To the design office,

We sell bagging lines to feed mills and grain stores, and their customers still stack the bags by hand. We want our own column palletizing robot arm, complete with its gripper, to stand at the end of such a line. We expect to build 150 a year. It is a middle-priced machine: it must cost clearly less than a general-purpose robot, but it has to run two shifts.

The bags are woven cloth, up to 50 kg, and lie about 150 mm thick. The cloth leaks air, and small holes in it do no harm. Bags arrive on an infeed that slopes by up to 8° and are laid flat on pallets whose top boards are 300 mm above the floor. Stacks grow to 1.8 m above the floor. We need six bags a minute, each laid within 10 mm of its place.

The wrist must carry 80 kg, gripper included, at 2.0 m or more from the machine's turning axis, and serve stations spread over 300°. Other grippers will follow, so the tool face must be ISO 9409-1-100-6-M8.

The halls are dusty, with 3.5 m of clear height and a concrete floor. The base may take 1.4 m by 1.4 m. The machine should weigh under 1,000 kg without its cabinet, and a lift truck must be able to move it. Supply is 400 V three-phase, 7 kW, and air at 6 bar. If power or air fails, neither the arm nor a bag may drop.

We are a steel fabrication and machining shop. There is no money for moulds or foundry patterns at this volume, and final assembly is done by a small crew with one crane.

Regards,
Product manager, bagging lines

---

**1. What the bags ask for**

The heaviest bag is 50 kg and I allow about 24.5 kg for the gripper, so 74.5 of the 80 kg are used. I estimate the forearm at 46 kg and the carriage with upper arm at 122 kg. The lift therefore carries 248 kg, or 2.4 kN. Six bags a minute leave 10 s a cycle.

**2. Keep gravity on one axis**

Swing, elbow and wrist turn about vertical axes; of these four axes, only the lift works against weight. A shoulder on a fixed column would turn the arm through about 180° before it met the column, so the whole column turns, through ±165°.

A sliding arm loses too. To reach 2.0 m and draw in to 0.8 m, its beam would stick out 1.2 m behind the column and sweep the next pallet. A folding arm of 1,170 + 1,130 mm reaches 2,300 mm. At its ±140° limit the wrist is 0.79 m from the axis.

The forearm starts under the upper arm and cranks up 147 mm. Without that, a hanging bag would pass a full stack with only about 70 mm to spare. The price is that the forearm cannot fold fully under the arm.

**3. A column and arms from standard tube**

- The column is 250 mm square tube with an 8 mm wall. The outstretched arm loads it with about 3.4 kN m. At the top of the lift it leans 3.4e6 × 2,383 / (210,000 × 75.7e6) = 0.5 mrad, or 1.2 mm at the wrist.
- Both arms are 150 × 100 × 5 mm tube. With a 4 m/s² lift ramp the root sees about 4.1 kN m. The tube alone would carry 4.1e6 / 80,000 = 51 MPa; two gussets deepen it there.
- All are S235, since stiffness decides, not strength.

**4. Swing: a toothed ring with room for the cables**

A four-point slewing ring with a 400 mm raceway carries the column. Its 100 outer teeth stand still, and an 18-tooth pinion of module 5 walks round them behind a 40:1 gearbox: 222:1 in all. At 3,000 rpm that gives 81°/s.

The outstretched inertia is about 860 kg m², of which the payload is 80 × 2.3² = 423. The 2,600 N m peak reaches full speed in 0.47 s. The pinion then pushes with 2,600 / 0.25 / cos 20° = 11.1 kN, and the gearbox's long output is rated for 15 kN.

**5. Lift: rack, not screw**

A 32 mm ball screw, 2 m long with 20 mm lead, would need about 2,070 rpm for 690 mm/s and whirl near 1,300. A module 3 rack has no such limit.

The 15 N m servo drives a 22-tooth pinion through 10:1 and gives 4.2 kN continuously, 11 kN at peak. Raising the load at 4 m/s² takes 248 × 13.8 = 3.4 kN, plus the rotor's share. The motor's 25 N m brake holds 25 × 10 / 0.033 = 7.6 kN, three times the weight.

Four blocks on two size 35 rails take the tilting moment. It is about 3.0 kN m at rest and 4.2 in a lift ramp, so this alone puts 4.2 / 0.196 / 2 = 10.7 kN on each block. Bellows cover rails and rack against dust.

**6. Elbow and wrist**

The elbow's reducer bearing is the forearm's only support. Payload and forearm load it with about 1.2 kN m, or 1.7 kN m during a lift ramp, against 2.15 rated. That is why the ramp stops at 4 m/s².

When the swing accelerates, the elbow must hold 80 × 1.13 × 2.3 × 3.0 = 624 N m, plus about 160 for the forearm. Its peak is 1,029 N m.

The wrist has a 50:1 gearbox with 105 N m continuous and 300 N m peak. A bag and gripper of about 5 kg m² need 105 N m for 21 rad/s², so half a turn takes about 1.0 s, less than the 1.7 s of a 100° swing.

**7. Hooks for leaking cloth**

Suction fails on cloth that leaks. Fingers under the bag need gaps in the infeed and drag the bag when they withdraw. Since small holes are allowed, ten pointed tines on two jaw bars pierce the top cloth and sweep under it.

Each jaw has a 40 mm cylinder on a 45 mm crank. Closed, it gives 750 N × 36 mm = 27 N m, against 245 N × 46 mm = 11 N m from half a bag.

The frame hangs on a pivot, and a 63 mm cylinder sets it to one of two positions, level or 9.4° down, to suit the infeed. Pilot-operated check valves hold all three cylinders if a tube fails.

**8. Cables through the turning joints**

The harness rises through the ring and twists between two clamps 1,080 mm apart. At 165° a lead 15 mm from the middle moves 43 mm round it and needs under 1 mm of extra length, so no slip ring is needed. A cable chain follows the lift; conduits arch over elbow and wrist. The air hose and gripper cable share the wrist conduit.

**9. Making 150 a year**

- Base, pedestal, column and arms: laser-cut plate, sawn bar and tube, welded. Ring, rail, rack and reducer seats are milled after welding, which removes the distortion. The ring's and arm's plates start 25 mm thick and lose 3 mm there.
- Covers and brackets: laser-cut, bent where needed, powder-coated.
- Gripper plates: 6061, laser-cut or sawn, then machined; light, because they count against the 80 kg.
- Pinions: 16MnCr5, hobbed and case-hardened. Tines: 42CrMo4, bent soft, then hardened.
- Bought: servos, gearboxes, reducer, ring, rails, rack, bellows, chain, cylinders and valves.

**10. Assembly and service**

1. Anchor the base with 16 bolts; add pedestal and slewing ring.
2. Crane the column onto the ring; fit rails, rack and swing drive. A jack screw sets the mesh.
3. Slide on the blocks, then fit carriage, lift drive and upper arm with its reducer.
4. Bolt on the forearm with its wrist, then gripper head and frame.
5. Draw in the harness. Shut its lower clamp through the pedestal's hand hole and the column's hatch, and its upper one through a hand hole behind the bellows. Close covers and bellows.

Ring screws are reached through plugged holes in the turntable. The bellows open on hook-and-loop tape.

**11. Check against the brief**

- 80 kg at 2.0 m: to be tested. Arms, drives and elbow bearing carry it at 2.3 m by calculation, weld fatigue left out; the slewing ring and the wrist's bearings have yet to be checked against their ratings.
- 300° of stations: met, 330°. Beyond 145° to each side the column may turn at only 20°/s, so the outermost stations are slower.
- Pallet at 300 mm: met. The hooked cloth comes down to 420 mm; a first-layer bag's top is at 450.
- 1.8 m stack: met. The cloth rises to 2,270 mm, so a bag hanging 250 mm deep clears 2.0 m.
- 8° infeed: to be tested. The frame stops only at level and at 9.4°, so on a slope halfway between, the row of tines is 4.7° off, or 32 mm from end to end, and the bag must give.
- Six bags a minute: to be tested. Two 100° swings take 3.4 s, four 0.5 m lifts 3.6 s and the jaws 0.6 s, before slow approaches.
- Within 10 mm: to be tested. Swing mesh play of 0.2 mm becomes 1.8 mm at the wrist.
- Height 3.5 m: met. The chain's loop is highest, 3,123 mm with the lift up.
- Base: met, 1,230 mm square where 1,400 is allowed.
- Mass: met on an estimate of 780 to 850 kg, against 1,000.
- Lift truck: missed. The centre of gravity lies about 0.2 m ahead of the fork pockets, so the robot must be strapped to the truck or moved without its arms. Straps can be forgotten, so the screwed-on pockets must reach forward past the centre of gravity, even if the unbraked elbow swings straight, and stay clear of the carriage, bellows and cable chain; their screws have to be worked out for it. The model that follows doesn't have this yet, and that holds up its release.
- Tool face: met. It has six M8 threads and an 8 mm pin hole on a 100 mm circle, round a 63 mm recess.
- 7 kW: to be tested. The servos' rated shaft powers total 6.85 kW before losses. With losses, all four at once would pass 7 kW, so the controller caps what the drives draw together at 6.8 kW, perhaps at some cost in cycle time. That leaves 0.2 kW for the 24 V supply, which gives 24 × 5 = 120 W.
- Power or air loss: to be tested. The lift's brake holds the arm, and the check valves hold the bag. Swing, elbow and wrist have no brakes; their drives slow them through resistors.
- Dust: to be tested. Feed and grain dust can also explode, so the customers' explosion zones must be asked for. Inside such a zone, motors, switches and valves must be of a type rated for it; none is specified yet.
- Two shifts: not shown. Six bags a minute for 16 hours make 5,760 a day. The fatigue of the welds in column and arms, and the life of ring, guides, gearboxes and reducer, have to be worked out before release.
- Cost: not costed. Bought parts and shop hours at 150 a year must first be added up and compared with the price of a general-purpose robot.

A bag hangs on the tilt cylinder and on the pivot, so neither is cut fine to save weight. A full-speed swing pulls on the cylinder with an estimated 940 N. At 5.5 bar a 50 mm bore would hold only 970 N; the 63 mm bore holds (63² − 16²) × π / 4 × 0.55 = 1,600 N.

A wrist stop puts an estimated 3.06 kN on one side of the pivot, which should stand 1.5 × 3.06 = 4.6 kN at rest. A 6201 ball bearing on the 12 mm shaft is rated for 3.1 kN. The pivot therefore turns in flanged composite bushes: 4,600 / (12 × 11) = 35 MPa, and such bushes stand well over 100 MPa at rest. The larger cylinder and its mounting add about 0.5 kg, which leaves 5.5 of the 80 kg. Both cylinder and pivot need testing before release.

design.py (build123d, millimetres) builds the pieces and their assembly, and ends with product, the parts list, where each made piece names the folder of its shop programs. Part 1 of 5:

FILE: design.py
"""Four-axis column palletizing robot with a folding arm and a tilting hook gripper for bags."""

import math
from collections import namedtuple
from functools import cache

from build123d import *


X, Y, Z = Vector(1, 0, 0), Vector(0, 1, 0), Vector(0, 0, 1)
STANDING, HANGING = (Align.CENTER, Align.CENTER, Align.MIN), (Align.CENTER, Align.CENTER, Align.MAX)
PITCH = {3: 0.5, 4: 0.7, 5: 0.8, 6: 1, 8: 1.25, 10: 1.5, 12: 1.75, 16: 2}  # metric coarse threads
CLEAR = {3: 3.4, 4: 4.5, 5: 5.5, 6: 6.6, 8: 9, 10: 11, 12: 13.5, 16: 18}  # ISO 273 clearance holes
LEAD = 0.5  # lead-in chamfer of bores and spigots
EDGE_BREAK = 0.3  # on cut edges that a hand meets
PLAY = 0.04  # what a spigot is under its bore
LIP = 0.4  # what the lip of a seal is pressed back
GRIND = 0.2  # what is ground off a plate's mating face
STOCK = 3  # what is milled off a seat after welding
SHRINK = 0.025  # what a gearbox's shaft (n5) is over its nominal size; at 180 C its pinion goes on with play
SEAM = 0.8  # the groove where two parts of a housing meet


def polar(radius, angle):
    return radius * math.cos(math.radians(angle)), radius * math.sin(math.radians(angle))


def circle_of(diameter, count, start=0):
    return [polar(diameter / 2, start + 360 * k / count) for k in range(count)]


def corners(dx, dy, x=0, y=0):
    return [(x + i * dx / 2, y + j * dy / 2) for i in (-1, 1) for j in (-1, 1)]


def at(x, y, z, up=Z, along=None):
    """A place whose z axis points along up and whose x axis points along along."""
    return Location(Plane((x, y, z), x_dir=along, z_dir=up))


def on_edge(x, y, z, out, t):
    """A place for an upright plate of thickness t whose x axis points along out."""
    return at(x, y, z, out.cross(Z), out) * Pos(0, 0, -t / 2)


def level(spots, z, up=Z):
    return [at(x, y, z, up) for x, y in spots]


# ---- Axes and pose
SWING, ELBOW, WRIST, TILT = 207, 97, 43, 7
SWING_HOME, SWING_RANGE, ELBOW_RANGE, WRIST_HOME, WRIST_RANGE = 180, 165, 140, 90, 180
SWING_SLOW = 145  # beyond this angle the column turns at 20 degrees a second at most
LIFT_DOWN, LIFT_UP = 800, 1050
UPPER_ARM, FOREARM_LENGTH = 1170, 1130  # from axis to axis

# ---- Base
DECK, DECK_CUT, DECK_T, DECK_TOP = 1000, 150, 15, 125
DECK_HOLES = [(s * a, t * b) for a, b in ((400, 320), (320, 400)) for s in (-1, 1) for t in (-1, 1)] + circle_of(810, 4)
FOOT_L, FOOT_W, FOOT_T, FOOT_AT = 200, 150, 15, (280, -540)
ANCHORS = [(-50, -25), (50, -25)]
LEG_W, LEG_T, LEG_AT, LEG_OUT = 150, 12, 275, 485
LEG_H = DECK_TOP - DECK_T - FOOT_T
DECK_RIB_H = 75
STUDS = [(s * a, t * b) for a, b in ((348, 240), (240, 348)) for s in (-1, 1) for t in (-1, 1)]
STUD_L = 75

# ---- Pedestal and slewing ring
FLANGE_T, FLANGE_EDGE, FLANGE_HOLE = 12, [(368, 128), (385, 150), (385, 265)], 400
FLANGE_TOP = DECK_TOP + FLANGE_T
PEDESTAL, PEDESTAL_CUT, WALL_T, WALL_H, SEAT_T = 490, 95, 10, 80, 25 - STOCK
WALL_L, CORNER_L, WALL_MITRE = PEDESTAL - 2 * PEDESTAL_CUT, PEDESTAL_CUT * math.sqrt(2), 22.5
SEAT_Z = FLANGE_TOP + WALL_H + SEAT_T
SEAT_UNDER, SEAT_TOP = SEAT_Z - SEAT_T, SEAT_Z + STOCK
SEAT_HOLE, SEAT_LAND = 150, 390  # the outer ring's land is milled outside this diameter
SOCKET_CUT, SOCKET_SCREWS, AIR_AT, EARTH_AT = (112, 35), corners(130, 32), 105, -110  # heavy-duty connector of size 24B
SERVICE_CUT, SERVICE_CORNER, SERVICE_COVER, SERVICE_SCREWS = (160, 56), 10, (196, 68, 2), corners(178, 44)  # a hand hole for the harness, its clamp and the swing's stop
RING_MODULE, RING_TEETH, RING_H, RING_W, RING_BORE, RACE_D = 5, 100, 56, 44, 310, 400
RING_SCREWS, RING_DOWELS = circle_of(455, 20), circle_of(455, 2, 9)
TABLE_SCREWS = [polar(172, side + step) for side in range(0, 360, 90) for step in (-20, 0, 20)]
TABLE_DOWELS = circle_of(344, 2, 10)
RING_PORTS, GEAR_PORT = [polar(192, angle) for angle in (232, 308)], polar(249, 240)  # grease for the raceway and for the teeth
RING_ACCESS, ACCESS_D = [polar(227.5, angle) for angle in (255, 291)], 22  # every ring screw comes under one of these as the column turns
# The swing has two switches and a stop. Over 20 degrees a second at the first switch, or at any speed at the second, the drive brakes: in 19 degrees from full speed
# with the rated load at reach, in 1.5 from the low speed. The stop is met only if that fails. It stays elastic under the drive's peak torque (19 kN); an unbraked crash
# bends it (36 kN over 19 mm), and it is then unscrewed through the turntable and changed through the pedestal's hand hole.
STOP_R, STOP_ANGLE, STOP_T, STOP_FOOT, STOP_NOTCH, STOP_SCREWS = 135, 45, 25, (136, 35), 50, (-50, 50)
STOP_ROOT, STOP_NECK, STOP_H, STOP_BUFFER_Z, STOP_PAD = 34, (16, 56), 76, 66, (20, 8)  # the lug meets a pad 3 degrees past the range
STOP_ACCESS_AT = polar(round(math.hypot(STOP_R, STOP_SCREWS[1])), 270)  # each of the stop's screws comes under this hole as the column turns
HOME_AT = polar(130, STOP_ANGLE + SWING_HOME)  # the home switch stands over the stop at mid-range
CAM_ANGLE, CAM_T, CAM_RADII, CAM_SWITCH_R = 150, 25, (78, 100, 125), (88, 112)  # an inner track for the overtravel switch, an outer one for the slow-down switch
CAM_TRIPS, CAM_SWITCHES = (SWING_RANGE + 1, SWING_SLOW), [polar(r, CAM_ANGLE) for r in CAM_SWITCH_R]
Clamp = namedtuple("Clamp", "length height bore screws insert")
# The harness twists between two clamps of DIN 3015, groups 6 and 5. Their rubber inserts are 1 mm narrower than the bundles, which measure 34 and 29.
PEDESTAL_CLAMP, COLUMN_CLAMP, CLAMP_W = Clamp(86, 66, 48, 66, 33), Clamp(71, 58, 40, 52, 28), 30
CLAMP_X, CLAMP_Z, CLAMP_TONGUE = 40, 1250, (44, 48)  # the lower one stands on a tongue of the flange, its screws under the bore of the ring

# ---- Turntable and column
TABLE_R, TABLE_T, TABLE_HOLE = 261, 25 - STOCK, 150
TABLE_LAND = 410  # the inner ring's land is milled inside this diameter
TABLE_Z = SEAT_Z + RING_H
TABLE_TOP = TABLE_Z + TABLE_T
EAR_ANGLE, EAR_W, EAR_OUT, EAR_HOLE = 6, 212, 363, 106
JACK_AT, JACK_BLOCK, JACK_SCREWS, JACK_L = (45, 208), (44, 16, 16), [(-14, 0), (14, 0)], 35  # its screw pushes the gearbox plate out, to set the backlash
SKIRT_T, SKIRT_H, SKIRT_GAP, SKIRT_SCREW_DROP = 2, 76, 24.7, 11
SKIRT_SCREWS = [90 + a for a in (41, 110, 180, 250, 319)]
SKIRT_R = TABLE_R + 0.4  # the play of a laser-cut rim
GUARD_L, GUARD_FRONT, GUARD_SIDE = 123, 77, 275
COLUMN_W, COLUMN_R, COLUMN_X, COLUMN_TOP, CAP_T = 250, 12, -10, 3085, 8
COLUMN_WALL = 8
FRONT, BACK, SIDE = COLUMN_X + COLUMN_W / 2, COLUMN_X - COLUMN_W / 2, COLUMN_W / 2
COLUMN_L = COLUMN_TOP - CAP_T - TABLE_TOP
RIB_T, RIB_H, RIB_FOOT, RIB_TIP, RIB_X, RIB_Y = 10, 920, 35, 8, 80, 95
POCKET_L, POCKET_Z = 210, 1307
POCKET_SCREWS = corners(160, 34)
GLAND_PLATE, GLAND_Z, GLAND_SCREWS, GLANDS = (110, 70, 4), 790, corners(86, 46), [(-21, 0), (21, 0)]
PANEL_Z, PANEL_T = 1675, 3
TAPE_W, TAPE_T = 19, 1.1  # foam tape under the rim of each panel lets it grow and shrink on the steel
PANEL = [(100, 0), (100, 1400), (-80, 1400), (-80, 305), (80, 0)]
STRIP_PATH, STRIP_W, STRIP_T = [(-92, 1385), (-92, 302), (63, 6)], 18, 5
COLUMN_MARK_X, COLUMN_MARKS = 92, (1514, 1528)  # two screws in the column's side
STRIP_LEAD = (66, PANEL_Z)
HARNESS_HOLE, HARNESS_Z, LEAD_HOLE = 50, 1495, 9
HAND_HOLE, HAND_HOLE_Y = 80, -24  # behind the bellows, for drawing cables in
HATCH, HATCH_Z, HATCH_SCREWS, RATING_PLATE, RATING_Z = (160, 240, 2), 485, corners(135, 215), (88, 62, 0.8), 662
HATCH_HOLE, HATCH_HOLES = 90, [(0, -50), (0, 50)]  # for the harness, the swing's switches and the screws of the pedestal's clamp

# ---- Lift: profile rails of size 35 and a rack of module 3
RAIL_Y, RAIL_Z, RAIL_L, RAIL_PITCH, RAIL_W, RAIL_H, GUIDE_H = 90, 550, 2280, 80, 34, 29, 55
RAIL_HOLES = [20 + RAIL_PITCH * k for k in range(29)]
RAIL_PAD, RAIL_PAD_T, RAIL_SHOULDER = (-18, 22), 16, 4  # its outer and inner edge from the rail's middle; seats and shoulders of all three pads are milled in one set-up after welding
BLOCK_L, BLOCK_W, BLOCK_SCREWS, BLOCK_Z = 112.4, 70, corners(50, 50), (1470, 1666)
RACK_MODULE, RACK_TEETH, RACK_W, RACK_BACK = 3, 212, 29, 26
RACK_PITCH = math.pi * RACK_MODULE
RACK_L = RACK_TEETH * RACK_PITCH
RACK_HOLES, RACK_HOLE_IN = [61.5 + 125 * k for k in range(16)], 17
RACK_PAD, RACK_PAD_T, RACK_SHOULDER = (-18, 12), 35, 5  # its edges from the row of screws
SWING_TEETH, SWING_PINION_W, LIFT_TEETH, LIFT_PINION_W, BACKLASH = 18, 40, 22, 38, 0.2
PINION_R = RING_MODULE * (RING_TEETH + SWING_TEETH) / 2
LIFT_Y, LIFT_Z = -15, 1478
RACK_Y, RACK_Z = LIFT_Y + RACK_MODULE * LIFT_TEETH / 2, LIFT_Z - 93 * RACK_PITCH
LIFT_STOP, LIFT_BUFFER, BUFFER_D, BUFFER_H, STOP_GUSSET, STOP_GUSSET_Y = (86, 100, 30), (54, -14), 63, 50, (80, 10), -26
STOP_ACCESS = (57, 0)  # for the driver of the screw below it
SWITCH_Y, SWITCH_BOSS, SWITCH_GAP = -43, (22, 30, 23), 2
SWITCH_PAST, BUFFER_PAST = 5, 25  # how far beyond its range the carriage trips a switch, and meets a buffer

# ---- Carriage, bellows and cable chain
CARRIAGE_W, CARRIAGE_T, CARRIAGE_Z, CARRIAGE_TOP, CARRIAGE_HOLE = 260, 25 - 2 * GRIND, 1410, 1725, 86
CARRIAGE_X = FRONT + RAIL_PAD_T + GUIDE_H
CARRIAGE_FACE = CARRIAGE_X + CARRIAGE_T
SHEET, COVER_X, COVER_SCREWS = 3, 118, (1425, 1570, 1712)
STRIKER_T, STRIKER_SCREWS, STRIKER_IN, TONGUE, TONGUE_Y = 15, (-45, 23), 11, (42, 48), -11  # the bellows frames strike the buffers
LIFT_ENDS = [(CARRIAGE_Z - STRIKER_T - LIFT_DOWN - BUFFER_PAST, Z), (CARRIAGE_TOP + STRIKER_T + LIFT_UP + BUFFER_PAST, -Z)]  # the face of each buffer, and the way it looks
SWITCH_Z = [z + up.Z * (BUFFER_PAST - SWITCH_PAST) for z, up in LIFT_ENDS]
DIVIDER, DIVIDER_AT, DIVIDER_INLET, DIVIDER_SCREWS = (22, 80, 18), (-117, 1568), -33, (-18, 26)  # it shares one nipple's grease among the four blocks and the rack
BLOCK_PORT, RACK_NOZZLE = at(BLOCK_L / 2, 0, 42, X, -Y), (6, 1545)
GREASE_BEND = 27  # radius of the grease lines' bends
BELLOWS_W, BELLOWS_BACK, BELLOWS_FRONT, FOLD, FABRIC = 270, 122, 228, 22, 2.4
BELLOWS_FOOT, BELLOWS_TOP = 360, 3070
HOLDER_TAB, HOLDER_SCREWS, HOLDER_SCREW_Z = (130, 36), (-45, 45), 23
CHAIN_PITCH, CHAIN_H, CHAIN_W, CHAIN_X, CHAIN_Y, CHAIN_Z = 65, 50, 100, 363, -230, 2427
CHAIN_RISE, CHAIN_BEND, CHAIN_FALL, CHAIN_END = 12, 7, 10, 80  # links of each stretch; length of the end brackets
CHAIN_R = CHAIN_PITCH / 2 / math.sin(math.pi / 2 / CHAIN_BEND)
CHAIN_FIXED = (CHAIN_X - 2 * CHAIN_R, CHAIN_Z - CHAIN_RISE * CHAIN_PITCH - CHAIN_END)
CHAIN_MOVING = (CHAIN_X, CHAIN_Z - CHAIN_FALL * CHAIN_PITCH - CHAIN_END)
CHAIN_SCREWS, CHAIN_SCREW_UP, CHAIN_PLATE_T = (-25, 25), 20, 8
COLUMN_EARTH, ARM_EARTH, FOREARM_EARTH = (150, 15), (130, -5), (905, 58)

# ---- Servos (IEC 60072 flanges) and planetary gearboxes of size 115
Servo = namedtuple("Servo", "side corner flange body cap pilot circle screw shaft shaft_l brake socket")
SERVO = Servo(130, 82, 12, 110, 32, 110, 145, 8, 22, 55, 0, 23)
LIFT_SERVO = SERVO._replace(body=180, cap=40, brake=30)
WRIST_SERVO = Servo(80, 52, 8, 85, 30, 70, 90, 5, 19, 35, 0, 23)
SOCKET_PLATE = (36, 36)
BOX_SIDE, BOX_BODY, BOX_L, BOX_PILOT, BOX_SCREWS = 115, 92, 158, 110, circle_of(130, 4, 45)
BOX_NOSE, BOX_BEARING, BOX_BEARING_Z = (84, 36), (45, 75, 20), (-28, 15)  # a long output for a pinion, on two taper roller bearings 32009
BOX_SHAFT, BOX_SHOULDER, BOX_TIP, KEY = 35, -38, -78, (10, 8, 36)  # DIN 6885 key and a DIN 332 M10 centre
KEYWAY_TO, WASHER_D, WASHER_T, WASHER_ROOM, PINION_HUB, SWING_HUB, LIFT_HUB = 20.8, 44, 3, 46, 54, 9, 5
SWING_BORE, SWING_BORE_LIMITS = 34.99, [-0.006, 0.005]  # ISO 286 35 M5: the swing's torque reverses, so the shrink fit carries it and the key backs it up
HUB_L = BOX_SHOULDER - BOX_TIP + 1
BOX_PLATE, BOX_PLATE_SCREWS = (170, 125, 15), corners(146, 96)
SWING_RATIO, LIFT_RATIO, ELBOW_RATIO, WRIST_RATIO = 40, 10, 121, 50

# ---- Upper arm and elbow
TUBE_W, TUBE_H, TUBE_R = 150, 100, 10
TUBE_WALL = 5
ARM_Z, ARM_FLANGE, ARM_FLANGE_Z = 1650, (250, 170, 25 - STOCK), 1630
ARM_X = CARRIAGE_FACE + ARM_FLANGE[2]
ARM_SCREWS = [(side * 105, ARM_FLANGE_Z + 24 * k) for side in (-1, 1) for k in range(-3, 4)]
ARM_DOWELS = [(-35, 1570), (35, 1570)]
ARM_GUSSET, ARM_GUSSET_T, ARM_GUSSET_Y = [(0, 0), (0, -52), (120, -52), (830, -5), (830, 0)], 8, 61
GUSSET_HOLES = [(50, -26), (116, -26), (182, -24)]
ARM_INLET, LIFT_OUTLET, ARM_CONDUIT, ELBOW_OUTLET, OUTLET = 345, 680, 860, 960, 32
DRUM_D, DRUM_Z, DRUM_H = 230, 1586, 124
DRUM_BORES = [(191, 15), (160, 50), (126, DRUM_H - 8), (130, DRUM_H)]  # diameter and height of each step
DRUM_RIB, DRUM_RIB_T, DRUM_RIB_UP = [(-370, 75), (-370, 81), (-160, 81), (-50, 110), (-50, 75)], 6, (35, 95)  # narrow where the forearm's conduit comes near
DRUM_MARKS, DRUM_MARK_ANGLE = (14, 28), 5
DRUM_CORD, CORD_CHAMFER = 1.5, 2.1  # O-rings in the corners of both spigots
REDUCER_Z, REDUCER_SCREWS, OUTPUT_SCREWS, OUTPUT_DOWEL = 1572, circle_of(175, 16, 11.25), circle_of(100, 8), [polar(50, 22.5)]
MOTOR_PLATE_D, MOTOR_PLATE_T, MOTOR_PLATE_SPIGOT, MOTOR_PLATE_SCREWS = 190, 25, 5, circle_of(160, 4)
MOTOR_PLATE_PLAY = 0.1  # H8/f7 in the drum
SEAL, SEAL_Z = (40, 62, 7), 10  # DIN 3760 shaft seal
HUB_D, HUB_T, HUB_SPIGOT, HUB_GROOVE = 180, 22, (60, 4), (68.5, 3.3, 1.9)
ELBOW_STOP, ELBOW_LUG_R, ELBOW_LUG_HALF, ELBOW_LUG_T = ELBOW_RANGE + 1, 176, 9, 25  # the lug on the forearm meets a damper under the upper arm
DAMPER, DAMPER_R, DAMPER_Z, DAMPER_BLOCK = (32, 48), 160, 1568, (70, 48)  # its 25 mm of stroke end at 150 degrees, with the conduit still clear of the ribs
DAMPER_ANGLE = ELBOW_STOP + ELBOW_LUG_HALF
ZERO_PIN, ELBOW_ZERO, WRIST_ZERO = 5, (105, 0), polar(75, 45)  # a pin goes through these holes where the axis stands at zero

# ---- Forearm and wrist
ROOT_Z, ROOT_BACK, KINK_X, CRANK, RISE = 1500, -68, 290, 35, 147
TIP_Z, KINK_X2, CRANK_L = ROOT_Z + RISE, KINK_X + RISE / math.tan(math.radians(CRANK)), RISE / math.sin(math.radians(CRANK))
TIP_X, TIP_TOP, TIP_UNDER = FOREARM_LENGTH + 62, TIP_Z + TUBE_H / 2, TIP_Z - TUBE_H / 2
KINK_OFFSET = TUBE_H / 2 * math.tan(math.radians(CRANK / 2))
NOSE_T, NOSE_CHAMFER = 15, 11
KNEE_LEG, KNEE_W, KNEE_T, DOUBLER_L, DOUBLER_X = 42, 120, 5, 60, 25
ROOT_CONDUIT, WINDOWS, WINDOW_D = 205, (713, 845, 977), 80
WRIST_BORE, WRIST_WAY, WRIST_PAD, WRIST_SCREWS = 110, 108, (140, 140, 11), circle_of(124, 8, 22.5)
WRIST_Z = TIP_UNDER - WRIST_PAD[2]
WRIST_FACE, WRIST_BOX_L = -22, 134  # output face and motor face of the gearbox, from its seat
STAND_X, STAND_L, STAND_W, STAND_H, STAND_T = 773, 166, 130, 20, 4
JUNCTION_X, JUNCTION, JUNCTION_H, LID_H, JUNCTION_WALL = 762, 125, 58, 14, 3
JUNCTION_SCREWS, LID_SCREWS, JUNCTION_INLET, JUNCTION_GLAND = corners(60, 100), corners(106, 106), -44, (25, 32)
BOARD, BOARD_X, BOARD_Z, BOARD_SCREWS = (70, 84, 1.6), 10, 9, corners(62, 76)
BOARD_CORNER, TERMINAL_X = 2, 24
BRACKET_T, MAST_X, MAST, MAST_W, MAST_SCREWS, MAST_FITTING = 4, 995, [(0, 0), (39, 0), (39, 100), (112, 100)], 90, [(12, -28), (12, 28)], 83
HOSE_OUTLET, WRIST_OUTLET = (905, 0), (1045, 38)

# ---- Gripper head; the tool flange is ISO 9409-1-100-6-M8
TOOL_D, TOOL_T, TOOL_RECESS, TOOL_SPIGOT = 125, 18, (63, 6), (24, 4)
CENTRING_PIN = (25, 10)
TOOL_SCREWS, TOOL_DOWEL, TOOL_MOUNT = circle_of(100, 6, 30), [polar(50, 0)], circle_of(44, 8)
FLANGE_DOWEL_ANGLE, DIAMOND_LAND = 22.5, 1  # a diamond pin, whose lands bear round the spigot and not toward it
DIAMOND_GRIP, DIAMOND_PLAY = 0.02, 0.02  # its shank (r6) is over the hole, its head (f7) under
FLANGE_DOWEL = [polar(33, FLANGE_DOWEL_ANGLE)]
PLATE_T, HEAD_FROM, HEAD_TO, HEAD_W = 12, -149, 209, 130
HEAD_TOP = WRIST_Z + WRIST_FACE - TOOL_T
HEAD_Z = HEAD_TOP - PLATE_T
PIVOT_X, PIVOT_Z, PIVOT_BLOCK, PIVOT_SCREWS = -129, 1524, (40, 130, 24), corners(26, 80)
PIN_D, CLIP_GROOVE, CLIP_W = 10, 9.6, 1.1  # DIN 471 groove
ROD_PIN, ROD_GROOVE = 12, 11.5
PIVOT_D, PIVOT_GROOVE = ROD_PIN, ROD_GROOVE  # the pivot shaft takes the same circlips as the clevis pins
LUG_X, LUG_Z, LUG_W, LUG_END, LUG_T, LUG_SCREWS = 174, 1456, 56, 20, 12, (-15, 15)
# The hose bracket swivels about its eye. The conduit's arch springs it away from the mast, so that it stays beside the forearm over the wrist's whole turn.
HOSE_EYE, HOSE_EYE_D, HOSE_W, HOSE_TAB_X, HOSE_TAB_H, HOSE_FITTING_Z = (0, -97), 56, 48, 100, 41, 23
LOOP_FITTING, LOOP_BEND = 30, 70
SWIVEL_SCREW, SWIVEL_MARGIN, SWIVEL_WASHER = (80, -45), 10, (OUTLET, 45, 1)  # the heads of its plate's two screws stop it
SWIVEL_SCREWS, SWIVEL_Z = [(s * SWIVEL_SCREW[0], SWIVEL_SCREW[1]) for s in (-1, 1)], BRACKET_T + SWIVEL_WASHER[2]
SWIVEL_STOP = math.degrees(math.atan2(SWIVEL_SCREW[1] - HOSE_EYE[1], SWIVEL_SCREW[0]) - math.asin((HOSE_W / 2 + 5) / math.dist(SWIVEL_SCREW, HOSE_EYE)))
SWIVEL_BORE, SWIVEL_FLARE, SWIVEL_HEAD, SWIVEL_GRIP, SWIVEL_GROOVE = 22, 2, (44, 3), SWIVEL_Z + BRACKET_T + 0.3, (30.3, 1.6)  # DIN 471 groove

# ---- Gripper frame: x from its middle, z from the pivot
FRAME_L, FRAME_W, FRAME_MID, FRAME_TOP = 485, 270, 137.5, -138
FRAME_Z = FRAME_TOP - PLATE_T
UPRIGHT_W, UPRIGHT_Y, UPRIGHT_SCREWS = 54, PIVOT_BLOCK[1] / 2 + 1.2, (-10, 10)  # the flange of a bush runs between the pivot block and each upright
FOOT_DOWEL, UPRIGHT_DOWELS, GRIP_LEG_DOWELS, TRUNNION_DOWELS = 5, (-20, 20), (86, 127), (-18, 18)  # two in the milled foot of each plate that carries a bearing
FOOT_DOWEL_DEPTH, FOOT_SLOT = 10, 6  # the first stands in a hole, the second in a slot that takes up the scatter of their distance
HEEL, HEEL_SCREWS, HEEL_FOOT, HEEL_SIDE = (40, 30, 50), (-12, 12), 22, 40  # a block inside each upright takes its side load
GRIP_LEG = [(60, FRAME_Z), (60, -205), (84, -240), (84, -313), (116, -313), (116, -240), (135, -222), (135, FRAME_Z)]
GRIP_LEG_X, GRIP_LEG_SCREWS = FRAME_L / 2 - PLATE_T, (72, 100)
BRACE, BRACE_T, BRACE_Y, BRACE_TOP, BRACE_SIDE = [(0, 0), (0, -55), (6, -55), (45, -6), (45, 0)], 10, 123, 25, -28
JAW_Y, JAW_Z, BAR = 100, -295, 20
BAR_L = 2 * (GRIP_LEG_X - 1.2)
TINES, STRIP_SCREWS, TINE_STRIP = [96 * k for k in range(-2, 3)], [-144, -48, 48, 144], (410, 10)
TINE_D, TINE_TAIL, TINE_SHANK, TINE_THREAD = 10, 22, 44, 42
# Open, the points are the gripper's lowest part and aim 57 degrees down, and the lift pushes them through the cloth. The jaws then sweep them 82 degrees inward under it,
# and the bag hangs in the bends. Opened again, the tines fall all the way to their points, and the cloth slides off.
TINE_R, TINE_SLOPE, TINE_DROP, TINE_RISE, TINE_TIP = 12, 45, 10, 25, 28
TINE_FACETS, TINE_BEVEL, TINE_LAND = (-60, 60, 180), 15, 0.2  # a needle point of three facets
CRANK_X, CRANK_R, CRANK_ANGLE, CRANK_T = -72, 45, 142, 12
HANGER_Y, HANGER_Z, HANGER_GAP, HANGER_W, HANGER_SCREWS = 115, -197, 48, 40, (-10, 10)
TRUNNION_X, TRUNNION_Z, TRUNNION_W, TRUNNION_STRAP, TRUNNION_SCREWS, TILT_WINDOW = 165.5, -267, 50, 36, (-8, 8), 30  # the tilt cylinder's foot hangs in two straps
TRUNNION_D, TRUNNION_SPAN, TRUNNION_T, TRUNNION_BUSH = 20, 90, 24, (11.5, 1.5)  # ISO 15552 trunnion flange, bore 63; length and wall of its bushes
TRUNNION_Y = TRUNNION_SPAN / 2 + TRUNNION_BUSH[1] + 0.2
POST_X, POST_Y, POST_W, POST_T, POST_TOP, POST_FOOT = 17.5, 20, 40, 10, -10, -258
POST_BLOCK, POST_SCREWS, POST_BLOCK_Y, SENSOR_SCREWS, SENSOR_Z = (40, 30, 20), (-12, 12), 21, (-12.5, 12.5), -248
VALVE_X, VALVE_SCREWS, TUBE_WINDOWS = -210, [(0, -34), (0, 34)], [(-55, 0), (100, -20)]
SPLITTER, SPLITTER_AT, SPLITTER_SCREWS = (150, 30, 18), (-120, 100), (-68, 68)  # the gripper's sensors and coils plug into it
SPLITTER_PORTS, SPLITTER_INLET = [(x, y) for x in (-50, -28, -6, 16) for y in (-7.5, 7.5)], (44, 0)
JAW_STROKE, TILT_STROKE, JAW_OUT, TILT_OUT = 60, 50, 59, 37
CLEVIS_W, CLEVIS_GAP, CLEVIS_SLOT, CLEVIS_L = 24, 12.2, 24, 48  # ISO 8140 rod clevis M12 x 1.25
ROD_THREAD, ROD_THREAD_L, ROD_NUT = 12, 24, 6
ROD_NECK = CLEVIS_L + ROD_NUT + 1  # from the pin to the rod's shoulder

# ---- Frames of the links
COLUMN = Rot(0, 0, SWING)
EAR = COLUMN * Rot(0, 0, EAR_ANGLE)
SWING_BOX = EAR * Pos(0, PINION_R, TABLE_TOP + BOX_PLATE[2])
LIFT_BOX = COLUMN * at(CARRIAGE_FACE + BOX_PLATE[2], LIFT_Y, LIFT_Z, X, -Y)
CARRIAGE = COLUMN * at(CARRIAGE_X, 0, 0, X, Y)
DRUM = COLUMN * Pos(UPPER_ARM, 0, 0)
FOREARM = DRUM * Rot(0, 0, ELBOW)
WRIST_BOX = FOREARM * Pos(FOREARM_LENGTH, 0, WRIST_Z)
JUNCTION_BOX = FOREARM * Pos(JUNCTION_X, 0, TIP_TOP + STAND_H)
HEAD = FOREARM * Pos(FOREARM_LENGTH, 0, 0) * Rot(0, 0, WRIST)
SWIVEL = HEAD * Pos(*HOSE_EYE, HEAD_TOP + SWIVEL_Z)
TILTED = Pos(PIVOT_X, 0, PIVOT_Z) * Rot(0, TILT, 0) * Pos(FRAME_MID, 0, 0)
FRAME = HEAD * TILTED
JAW_SIDES = [FRAME, FRAME * Rot(0, 0, 180)]
SWING_MOTOR, LIFT_MOTOR = SWING_BOX * Pos(0, 0, BOX_L), LIFT_BOX * Pos(0, 0, BOX_L)
ELBOW_MOTOR = DRUM * at(0, 0, DRUM_Z + DRUM_H + MOTOR_PLATE_T, Z, -X)
WRIST_MOTOR = WRIST_BOX * at(0, 0, WRIST_BOX_L, Z, Y)
MESH_LINE = SWING + EAR_ANGLE + 90
SWING_PINION = SWING_BOX * Rot(0, 0, 270 + 180 / SWING_TEETH + MESH_LINE % (360 / RING_TEETH) * RING_TEETH / SWING_TEETH)
CRANK_PIN = Vector(CRANK_X, -JAW_Y, JAW_Z) + Vector(0, *polar(CRANK_R, CRANK_ANGLE))
JAW_LINE = CRANK_PIN - Vector(CRANK_X, HANGER_Y, HANGER_Z)
JAW_CYLINDERS = [side * at(CRANK_X, HANGER_Y, HANGER_Z, JAW_LINE, -X) for side in JAW_SIDES]
TILT_LINE = (TILTED.inverse() * Pos(LUG_X, 0, LUG_Z)).position - Vector(TRUNNION_X, 0, TRUNNION_Z)
TILT_CYLINDER = FRAME * at(TRUNNION_X, 0, TRUNNION_Z, TILT_LINE, -Y)
JAW_BORE, JAW_BARREL, JAW_FLOOR, JAW_PISTON = 40, 46, 28, 26
JAW_FRONT = JAW_FLOOR + JAW_PISTON + JAW_STROKE  # front end of the barrel's bore
JAW_PORTS = JAW_FLOOR - 10, JAW_FRONT + 8
# With the rated load, a full-speed swing at peak torque pulls on the tilt cylinder with 940 N; it holds 1600 N at 5.5 bar.
TILT_BORE, TILT_BARREL, TILT_BODY, TILT_CAP, TILT_SCREWS = 63, 75.5, 99, 18, corners(56.5, 56.5)  # ISO 21287, 63 x 50
TILT_TAIL = TRUNNION_T / 2
TILT_FRONT = TILT_TAIL + TILT_BODY
TILT_PORTS = TILT_FRONT - 8.2, TILT_TAIL + 8.2


# ---- Features that many pieces share
def pierce(d, spots):
    """Round holes in the sketch that is being drawn."""
    with Locations(*spots):
        Circle(d / 2, mode=Mode.SUBTRACT)


def drill(d, depth, places):
    """Holes that run down the z axis of each place."""
    with Locations(*places):
        Cylinder(d / 2, depth, align=HANGING, mode=Mode.SUBTRACT)


def tap(d, depth, places):
    """Blind tapped holes: the thread, and two pitches of core hole under it."""
    drill(d, depth, places)
    drill(d - PITCH[d], depth + 2 * PITCH[d], places)


def ream(d, depth, places, through=False):
    """Holes for pins and bushes, with a lead-in where they open."""
    drill(d, depth, places)
    with Locations(*places, *[place * at(0, 0, -depth, -Z) for place in places if through]):
        Cone(d / 2, d / 2 + LEAD, LEAD, align=HANGING, mode=Mode.SUBTRACT)


def grease_port(depth, places):
    """The thread of a nipple, and the way on from it."""
    drill(6, 8, places)
    drill(5, depth, places)


def profile(points):
    """A face in the XZ plane: half the section of a turned piece."""
    return Face(Wire.make_polygon([(x, 0, z) for x, z in points]))


def bent(points, t, r):
    """Section of a bent sheet in the XZ plane: points follow its underside, r is the inside radius."""
    line = [Vector(x, 0, z) for x, z in points]
    normals = [(b - a).normalized().cross(Y) for a, b in zip(line, line[1:])]
    pairs = list(zip([normals[0], *normals], [*normals, normals[-1]]))
    upper = [p + (a + b) * (t / (1 + a.dot(b))) for p, (a, b) in zip(line, pairs)]
    face = Face(Wire.make_polygon([*line, *upper[::-1]]))
    for under, over, (a, b) in list(zip(line, upper, pairs))[1:-1]:
        for corner, radius in zip((under, over), (r + t, r) if a.cross(b).Y < 0 else (r, r + t)):
            face = face.fillet_2d(radius, [face.vertices().sort_by_distance(corner)[0]])
    return face


def channel(width, height):
    return [(-width / 2, height), (-width / 2, 0), (width / 2, 0), (width / 2, height)]


def gear(module, teeth, backlash=0.0):
    """Outline of a spur gear of 20 degrees pressure angle, with a tooth on the x axis."""
    pitch_r, pressure = module * teeth / 2, math.radians(20)
    base, tip, root = pitch_r * math.cos(pressure), pitch_r + module, pitch_r - 1.25 * module
    involute = lambda a: math.tan(a) - a
    half = lambda r: math.degrees((math.pi * module / 2 - backlash) / 2 / pitch_r + involute(pressure) - involute(math.acos(min(base / r, 1))))
    low = max(base, root + 0.35 * module)
    radii = [low + (tip - low) * k / 4 for k in range(5)]
    foot = half(low) + math.degrees(0.25 * module / root)
    edges = []
    for k in range(teeth):
        mid, gap = 360 * k / teeth, 180 / teeth
        for side in (-1, 1):
            edges.append(Edge.make_spline([Vector(polar(r, mid + side * half(r))) for r in radii]))
            edges.append(Edge.make_tangent_arc(polar(low, mid + side * half(low)), polar(-1, mid + side * half(low)), polar(root, mid + side * foot)))
        edges.append(Edge.make_three_point_arc(*(polar(tip, mid + side * half(tip)) for side in (-1, 0, 1))))
        edges.append(Edge.make_three_point_arc(polar(root, mid + foot), polar(root, mid + gap), polar(root, mid + 2 * gap - foot)))
    return Face(Wire.combine(edges)[0])


def box_section(w=TUBE_W, h=TUBE_H, wall=TUBE_WALL, r=TUBE_R):
    """EN 10210 hollow section."""
    with BuildSketch() as section:
        RectangleRounded(w, h, r)
        RectangleRounded(w - 2 * wall, h - 2 * wall, r - wall, mode=Mode.SUBTRACT)
    return section.sketch


def mitre(x, angle, keep):
    """Saw cut through the x axis, leaning by angle toward +x at the top."""
    split(bisect_by=Plane((x, 0, 0), z_dir=X.rotate(Axis.Y, angle)), keep=keep)


def cut_square(side, corner):
    """A square whose corners are turned off at a radius."""
    with BuildSketch() as square:
        Rectangle(side, side)
        Circle(corner, mode=Mode.INTERSECT)
    return square.sketch


def seams(side, corner, heights):
    """Grooves round a housing whose section is a cut square."""
    with BuildSketch(*[Plane.XY.offset(z) for z in heights]) as grooves:
        Circle(side)
        add(cut_square(side - 2 * SEAM, corner - SEAM), mode=Mode.SUBTRACT)
    extrude(grooves.sketch, amount=SEAM, mode=Mode.SUBTRACT)


def sector(inner, outer, half):
    """Part of a ring, half degrees to each side of the x axis."""
    with BuildSketch() as part:
        Polygon((0, 0), polar(2 * outer, -half), polar(2 * outer, half), align=None)
        Circle(outer, mode=Mode.INTERSECT)
        pierce(2 * inner, [(0, 0)])
    return part.sketch


def octagon(side, cut):
    with BuildSketch() as square:
        Rectangle(side, side)
        chamfer(square.vertices(), cut)
    return square.sketch


def turned_by(spots, angle, x=0, y=0):
    return [tuple(Vector(x + a, y + b).rotate(Axis.Z, angle))[:2] for a, b in spots]


# ---- Base
def make_deck():
    with BuildPart() as deck:
        with BuildSketch():
            add(octagon(DECK, DECK_CUT))
            pierce(16, STUDS)
            pierce(CLEAR[16], DECK_HOLES)
        extrude(amount=DECK_T)
    return deck.part


def deck_rib(slot_side):
    with BuildPart() as rib:
        with BuildSketch():
            Rectangle(2 * (LEG_OUT - LEG_T), DECK_RIB_H)
            with Locations(*[(x, slot_side * DECK_RIB_H / 2) for x in (-LEG_AT, LEG_AT)]):
                Rectangle(LEG_T + 0.6, DECK_RIB_H + 0.6, mode=Mode.SUBTRACT)  # halving slots
        extrude(amount=LEG_T)
    return rib.part


def make_long_rib():
    return deck_rib(-1)


def make_cross_rib():
    return deck_rib(1)


def make_leg_plate():
    with BuildPart() as leg:
        Box(LEG_W, LEG_H, LEG_T, align=STANDING)
    return leg.part


def make_leg_gusset():
    with BuildPart() as gusset:
        with BuildSketch():
            Polygon((0, 0), (26, 0), (14, LEG_H), (0, LEG_H), align=None)
        extrude(amount=LEG_T)
    return gusset.part


def make_foot():
    with BuildPart() as foot:
        with BuildSketch():
            RectangleRounded(FOOT_L, FOOT_W, 3)
            pierce(CLEAR[16], ANCHORS)
        extrude(amount=FOOT_T)
    return foot.part


# ---- Pedestal
def make_pedestal_flange():
    quarter = [*FLANGE_EDGE, *[(y, x) for x, y in FLANGE_EDGE[::-1]]]
    with BuildPart() as flange:
        with BuildSketch():
            Polygon(*[p for angle in range(0, 360, 90) for p in turned_by(quarter, angle)], align=None)
            pierce(CLEAR[16], STUDS)
            pierce(FLANGE_HOLE, [(0, 0)])
            with Locations((CLAMP_X, CLAMP_TONGUE[1])):
                RectangleRounded(CLAMP_TONGUE[0], FLANGE_HOLE / 2 + 2 * CLAMP_TONGUE[1], 4, align=(Align.CENTER, Align.MAX))
            pierce(6, [(CLAMP_X, s * PEDESTAL_CLAMP.screws / 2) for s in (-1, 1)])
        extrude(amount=FLANGE_T)
    return flange.part


def wall(length):
    """Flat bar with mitred ends, its outer face toward +y."""
    inner = length / 2 - WALL_T * math.tan(math.radians(WALL_MITRE))
    with BuildPart() as bar:
        with BuildSketch():
            Polygon((-inner, -WALL_T / 2), (inner, -WALL_T / 2), (length / 2, WALL_T / 2), (-length / 2, WALL_T / 2), align=None)
        extrude(amount=WALL_H / 2, both=True)
    return bar.part


def make_pedestal_wall():
    return wall(WALL_L)


def make_corner_wall():
    return wall(CORNER_L)


def make_socket_wall():
    with BuildPart() as bar:
        add(wall(WALL_L))
        with BuildSketch(Plane.XZ):
            RectangleRounded(*SOCKET_CUT, 5)
            with Locations((AIR_AT, 0)):
                Circle(10)  # M20 x 1.5 for the air union
        extrude(amount=WALL_T, both=True, mode=Mode.SUBTRACT)
        drill(4, WALL_T, [at(x, WALL_T / 2, z, Y) for x, z in SOCKET_SCREWS])
        drill(5, WALL_T, [at(EARTH_AT, WALL_T / 2, 0, Y)])
    return bar.part


def make_service_wall():
    with BuildPart() as bar:
        add(wall(WALL_L))
        with BuildSketch(Plane.XZ):
            RectangleRounded(*SERVICE_CUT, SERVICE_CORNER)
        extrude(amount=WALL_T, both=True, mode=Mode.SUBTRACT)
        drill(5, WALL_T, [at(x, WALL_T / 2, z, Y) for x, z in SERVICE_SCREWS])
    return bar.part


def cover_plate(size, screws):
    with BuildPart() as cover:
        with BuildSketch():
            RectangleRounded(*size[:2], 5)
            pierce(CLEAR[5], screws)
        extrude(amount=size[2])
    return cover.part


def make_service_cover():
    return cover_plate(SERVICE_COVER, SERVICE_SCREWS)


def make_ring_seat():
    with BuildPart() as seat:
        extrude(octagon(PEDESTAL, PEDESTAL_CUT), amount=SEAT_T)
        Cylinder(SEAT_LAND / 2, SEAT_T + STOCK, align=STANDING)
        with BuildSketch():
            Circle(SEAT_HOLE / 2)
            with Locations(Rot(0, 0, STOP_ANGLE)):
                RectangleRounded(STOP_R + STOP_T / 2 + 4, STOP_NOTCH, 4, align=(Align.MIN, Align.CENTER))  # the stop slides in and out here
        extrude(amount=SEAT_T + STOCK, mode=Mode.SUBTRACT)
        drill(12, SEAT_T, level(RING_SCREWS, SEAT_T))
        ream(10, SEAT_T, level(RING_DOWELS, SEAT_T))
        drill(CLEAR[12], SEAT_T + STOCK, level(turned_by([(STOP_R, y) for y in STOP_SCREWS], STOP_ANGLE), SEAT_T + STOCK))
    return seat.part


def make_swing_stop():
    """Its foot lies under the ring seat, and its post stands up through the notch."""
    (neck, neck_z), (length, height) = STOP_NECK, STOP_FOOT
    half = [(length / 2, -height), (length / 2, 0), (STOP_ROOT / 2, 0), (neck / 2, neck_z), (neck / 2, STOP_H)]
    with BuildPart() as stop:
        with BuildSketch() as outline:
            Polygon(*half, *[(-x, y) for x, y in half[::-1]], align=None)
            fillet(outline.vertices().group_by(Axis.Y)[1].sort_by(Axis.X)[1:3], 4)
        extrude(amount=STOP_T)
        drill(12, height, [at(x, 0, STOP_T / 2, Y) for x in STOP_SCREWS])
        drill(6, neck, [at(neck / 2, STOP_BUFFER_Z, STOP_T / 2, X)])
    return stop.part


def make_switch_cam():
    with BuildPart() as cam:
        with BuildSketch():
            for inner, outer, trip in zip(CAM_RADII, CAM_RADII[1:], CAM_TRIPS):
                add(sector(inner, outer, 180 - trip))
        extrude(amount=CAM_T)
    return cam.part


# ---- Column
RIM_SCREWS = [at(*polar(TABLE_R, a), 0, Vector(polar(1, a))) for a in SKIRT_SCREWS]
EAR_SCREWS = [p for s in (-1, 1) for p in (at(s * GUARD_FRONT, EAR_OUT, 0, Y), at(s * EAR_W / 2, GUARD_SIDE, 0, s * X))]


def make_turntable():
    """The land for the inner ring lies on z = 0."""
    plate = TABLE_T + STOCK
    with BuildPart() as table:
        with BuildSketch(Plane.XY.offset(-STOCK)):
            Circle(TABLE_R)
            with Locations(Rot(0, 0, EAR_ANGLE)):
                RectangleRounded(EAR_W, EAR_OUT, 3, align=(Align.CENTER, Align.MIN))
            pierce(TABLE_HOLE, [(0, 0)])
            pierce(EAR_HOLE, turned_by([(0, PINION_R)], EAR_ANGLE))
            pierce(10, turned_by(BOX_PLATE_SCREWS, EAR_ANGLE, 0, PINION_R))
            pierce(CLEAR[12], TABLE_SCREWS)
            pierce(ACCESS_D, [*RING_ACCESS, STOP_ACCESS_AT])
            pierce(16, [polar(STOP_R, STOP_ANGLE)])  # for the stop lug
            pierce(12, [HOME_AT, *CAM_SWITCHES])  # M12 x 1 for the switches
            pierce(6, turned_by(JACK_SCREWS, EAR_ANGLE, *JACK_AT))
        extrude(amount=plate)
        drill(TABLE_LAND, STOCK, [at(0, 0, 0)])
        ream(10, TABLE_T, level(TABLE_DOWELS, 0, -Z))
        grease_port(plate, level([*RING_PORTS, GEAR_PORT], TABLE_T))
        tap(5, 10, [Rot(0, 0, EAR_ANGLE) * Pos(0, 0, TABLE_T - SKIRT_SCREW_DROP) * p for p in RIM_SCREWS + EAR_SCREWS])
    return table.part


def make_jack_block():
    _, width, height = JACK_BLOCK
    with BuildPart() as block:
        Box(*JACK_BLOCK, align=STANDING)
        drill(CLEAR[6], height, level(JACK_SCREWS, height))
        drill(8, width, [at(0, width / 2, height / 2, Y)])
    return block.part


def make_skirt():
    with BuildPart() as skirt:
        with BuildSketch(Plane.XZ.rotated((0, 0, 90 + SKIRT_GAP))) as section:
            with Locations((SKIRT_R, 0)):
                Rectangle(SKIRT_T, SKIRT_H, align=Align.MIN)
            fillet(section.vertices(), EDGE_BREAK)  # the strip's edges are brushed before it is rolled
        revolve(axis=Axis.Z, revolution_arc=360 - 2 * SKIRT_GAP)
        drill(CLEAR[5], 3 * SKIRT_T, [Pos(0, 0, SKIRT_H - SKIRT_SCREW_DROP) * p * Pos(0, 0, 2 * SKIRT_T) for p in RIM_SCREWS])
    return skirt.part


GUARD_SECTION = channel(EAR_W + 2 * SKIRT_T, GUARD_L)


def make_ear_guard():
    half, row = EAR_W / 2 + SKIRT_T, SKIRT_H / 2 - SKIRT_SCREW_DROP
    with BuildPart() as guard:
        extrude(bent(GUARD_SECTION, SKIRT_T, SKIRT_T), amount=SKIRT_H / 2, both=True)
        drill(CLEAR[5], SKIRT_T, [at(s * GUARD_FRONT, row, SKIRT_T) for s in (-1, 1)])
        drill(CLEAR[5], SKIRT_T, [at(s * half, row, EAR_OUT + SKIRT_T - GUARD_SIDE, s * X) for s in (-1, 1)])
    return guard.part


def make_guard_floor():
    """Shuts the ear guard under the pinion."""
    with BuildPart() as floor:
        with BuildSketch() as outline:
            with Locations((0, EAR_OUT)):
                Rectangle(EAR_W, GUARD_L - SKIRT_T, align=(Align.CENTER, Align.MAX))
            chamfer(outline.vertices().group_by(Axis.Y)[-1], 3)
            pierce(2 * (TABLE_R - 2), [(0, 0)])
        extrude(amount=SKIRT_T)
    return floor.part


POCKET_HOLES = [at(COLUMN_X + x, s * SIDE, POCKET_Z + z, s * Y) for s in (-1, 1) for x, z in POCKET_SCREWS]
GLAND_PLACE, MARK_HOLES = at(COLUMN_X, SIDE, GLAND_Z, Y, X), [at(COLUMN_MARK_X, SIDE, z, Y) for z in COLUMN_MARKS]
HATCH_PLACE, CLAMP_PLACE = at(BACK, 0, HATCH_Z, -X, Y), at(BACK + COLUMN_WALL, HAND_HOLE_Y, CLAMP_Z, X, Y)
HOLDER_HOLES = [at(FRONT, y, z, X) for z in (BELLOWS_FOOT - SHEET + HOLDER_SCREW_Z, BELLOWS_TOP + SHEET - HOLDER_SCREW_Z) for y in HOLDER_SCREWS]

def make_column_tube():
    with BuildPart() as tube:
        with BuildSketch(Plane((COLUMN_X, 0, TABLE_TOP))):
            add(box_section(COLUMN_W, COLUMN_W, COLUMN_WALL, COLUMN_R))
        extrude(amount=COLUMN_L)
        drill(8, COLUMN_WALL, POCKET_HOLES)
        drill(5, COLUMN_WALL, [GLAND_PLACE * p for p in level(GLAND_SCREWS, 0)])
        drill(24, COLUMN_WALL, [GLAND_PLACE * p for p in level(GLANDS, 0)])
        drill(6, COLUMN_WALL, [*HOLDER_HOLES, *MARK_HOLES])
        drill(LEAD_HOLE, COLUMN_WALL, [at(FRONT, SWITCH_Y, z, X) for z in SWITCH_Z])
        drill(HAND_HOLE, COLUMN_WALL, [at(FRONT, HAND_HOLE_Y, z, X) for z in (GLAND_Z, CLAMP_Z, HARNESS_Z)])
        drill(HATCH_HOLE, COLUMN_WALL, [HATCH_PLACE * p for p in level(HATCH_HOLES, 0)])
        drill(5, COLUMN_WALL, [HATCH_PLACE * p for p in level(HATCH_SCREWS, 0)])
        drill(6, COLUMN_WALL, [CLAMP_PLACE * Pos(s * COLUMN_CLAMP.screws / 2, 0, 0) for s in (-1, 1)])
        drill(LEAD_HOLE, COLUMN_WALL, [at(STRIP_LEAD[0], s * SIDE, STRIP_LEAD[1], s * Y) for s in (-1, 1)])
        drill(HARNESS_HOLE, COLUMN_WALL, [at(CHAIN_FIXED[0], -SIDE, HARNESS_Z, -Y)])
    return tube.part


def make_column_cap():
    with BuildPart() as cap:
        with BuildSketch():
            RectangleRounded(COLUMN_W, COLUMN_W, COLUMN_R)
            pierce(9, [(0, 0)])  # vent
        extrude(amount=CAP_T)
    return cap.part


def make_column_rib():
    with BuildPart() as rib:
        with BuildSketch():
            Polygon((0, 8), (8, 0), (RIB_FOOT, 0), (RIB_TIP, RIB_H), (0, RIB_H), align=None)
        extrude(amount=RIB_T)
        free = rib.edges().filter_by(lambda e: e.center().X > 1 and e.center().Y > RIB_FOOT)
        chamfer(free, EDGE_BREAK)  # dressed by hand: its taper suits no vise
    return rib.part


def make_rail_pad():
    low, high = RAIL_PAD
    with BuildPart() as pad:
        with BuildSketch(Plane.YZ):
            Polygon((low, 0), (high, 0), (high, RAIL_PAD_T + RAIL_SHOULDER), (RAIL_W / 2, RAIL_PAD_T + RAIL_SHOULDER), (RAIL_W / 2, RAIL_PAD_T), (low, RAIL_PAD_T), align=None)
        extrude(amount=RAIL_L)
        drill(8, RAIL_PAD_T, [at(x, 0, RAIL_PAD_T) for x in RAIL_HOLES])
    return pad.part


def make_rack_pad():
    (low, high), back = RACK_PAD, RACK_HOLE_IN - RACK_BACK
    with BuildPart() as pad:
        with BuildSketch(Plane.YZ):
            Polygon((low, 0), (high, 0), (high, RACK_PAD_T), (back, RACK_PAD_T), (back, RACK_PAD_T + RACK_SHOULDER), (low, RACK_PAD_T + RACK_SHOULDER), align=None)
        extrude(amount=round(RACK_L))
        tap(8, 18, [at(x, 0, RACK_PAD_T) for x in RACK_HOLES])
    return pad.part


def make_lift_stop():
    with BuildPart() as stop:
        with BuildSketch():
            Rectangle(*LIFT_STOP[:2], align=(Align.MIN, Align.CENTER))
            pierce(10, [LIFT_BUFFER])
            pierce(12, [STOP_ACCESS])
        extrude(amount=LIFT_STOP[2])
    return stop.part


def make_stop_gusset():
    side, t = STOP_GUSSET
    with BuildPart() as gusset:
        with BuildSketch():
            Polygon((0, 8), (8, 0), (side, 0), (side, 8), (8, side), (0, side), align=None)
        extrude(amount=t)
    return gusset.part


def make_switch_boss():
    with BuildPart() as boss:
        Box(*SWITCH_BOSS, align=STANDING)
        drill(12, SWITCH_BOSS[2], [at(0, 0, SWITCH_BOSS[2])])  # M12 x 1
    return boss.part


def make_fork_pocket():
    with BuildPart() as pocket:
        with BuildSketch(Plane.YZ):
            add(box_section())
        extrude(amount=POCKET_L / 2, both=True)
        drill(CLEAR[8], TUBE_WALL, [at(x, -TUBE_W / 2, z, -Y) for x, z in POCKET_SCREWS])
        drill(18, TUBE_WALL, [at(x, TUBE_W / 2, z, Y) for x, z in POCKET_SCREWS])
    return pocket.part


def make_gland_plate():
    with BuildPart() as plate:
        with BuildSketch():
            RectangleRounded(*GLAND_PLATE[:2], 5)
            pierce(CLEAR[5], GLAND_SCREWS)
            pierce(16, GLANDS)  # M16 x 1.5
        extrude(amount=GLAND_PLATE[2])
    return plate.part


def make_hatch_cover():
    return cover_plate(HATCH, HATCH_SCREWS)


def make_side_panel():
    with BuildPart() as panel:
        with BuildSketch() as outline:
            Polygon(*PANEL, align=None)
            fillet(outline.vertices(), 3)
        extrude(amount=PANEL_T)
    return panel.part


def make_chain_anchor():
    with BuildPart() as plate:
        with BuildSketch():
            Polygon((SIDE, -30), (SIDE + 40, -30), (-CHAIN_Y + 55, 0), (-CHAIN_Y + 55, 50), (SIDE, 50), align=None)
            pierce(6, [(y - CHAIN_Y, CHAIN_SCREW_UP) for y in CHAIN_SCREWS])
            pierce(5, [COLUMN_EARTH])
        extrude(amount=CHAIN_PLATE_T)
    return plate.part


HOLDER_SECTION = [(0, HOLDER_TAB[1]), (0, 0), (BELLOWS_FRONT - FRONT, 0)]


def make_bellows_holder():
    with BuildPart() as holder:
        extrude(bent(HOLDER_SECTION, SHEET, SHEET), amount=HOLDER_TAB[0] / 2, both=True)
        with Locations((BELLOWS_BACK - FRONT, 0, 0)):
            Box(BELLOWS_FRONT - BELLOWS_BACK, BELLOWS_W, SHEET, align=(Align.MIN, Align.CENTER, Align.MIN))
        drill(CLEAR[6], SHEET, [at(SHEET, y, HOLDER_SCREW_Z, X) for y in HOLDER_SCREWS])
    return holder.part


# ---- Pinion drives
def make_gearbox_plate():
    length, width, t = BOX_PLATE
    with BuildPart() as plate:
        with BuildSketch():
            RectangleRounded(length, width, 4)
            pierce(BOX_PILOT, [(0, 0)])
            pierce(CLEAR[10], BOX_PLATE_SCREWS)  # their play sets the backlash
            pierce(CLEAR[8], BOX_SCREWS)
        extrude(amount=t)
        chamfer(plate.edges().filter_by(GeomType.CIRCLE).filter_by(lambda e: e.radius > 50).sort_by(Axis.Z)[-1], LEAD)
        drill(14, 9, level(BOX_SCREWS, 0, -Z))
    return plate.part


def pinion(module, teeth, width, hub_l, bore):
    """It is shrunk onto its shaft, over the key."""
    r, top = bore / 2, width + hub_l
    floor = top - HUB_L
    with BuildPart() as wheel:
        extrude(gear(module, teeth, BACKLASH), amount=width, dir=Z)
        Cylinder(PINION_HUB / 2, top, align=STANDING)
        fillet(wheel.edges().filter_by(GeomType.CIRCLE).filter_by(lambda e: e.is_closed).sort_by(Axis.Z)[0], 0.8)
        revolve(profile([(0, 0), (WASHER_ROOM / 2, 0), (WASHER_ROOM / 2, floor), (r, floor), (r, top - LEAD), (r + LEAD, top), (0, top)]), Axis.Z, mode=Mode.SUBTRACT)
        Box(KEYWAY_TO, KEY[0], top, align=(Align.MIN, Align.CENTER, Align.MIN), mode=Mode.SUBTRACT)
    return wheel.part


def make_swing_pinion():
    return pinion(RING_MODULE, SWING_TEETH, SWING_PINION_W, SWING_HUB, SWING_BORE)


def make_lift_pinion():
    return pinion(RACK_MODULE, LIFT_TEETH, LIFT_PINION_W, LIFT_HUB, BOX_SHAFT)


def make_end_washer():
    with BuildPart() as washer:
        with BuildSketch():
            Circle(WASHER_D / 2)
            pierce(CLEAR[10], [(0, 0)])
        extrude(amount=WASHER_T)
    return washer.part


# ---- Carriage
GUIDE_SCREWS = [(s * RAIL_Y + a, z + b) for s in (-1, 1) for z in BLOCK_Z for a, b in BLOCK_SCREWS]
LIFT_PLATE_SCREWS = [(LIFT_Y + a, LIFT_Z + b) for a, b in BOX_PLATE_SCREWS]
COVER_HOLES = [at(s * CARRIAGE_W / 2, z, CARRIAGE_T / 2, s * X) for s in (-1, 1) for z in COVER_SCREWS]
FRAME_HOLES = [at(y, z, STRIKER_IN, way) for z, way in ((CARRIAGE_Z, -Y), (CARRIAGE_TOP, Y)) for y in STRIKER_SCREWS]
DIVIDER_PLACE = at(*DIVIDER_AT, 0, -Z, -X)
CARRIAGE_PORT = at(DIVIDER_AT[0], DIVIDER_AT[1] + DIVIDER_INLET, CARRIAGE_T)
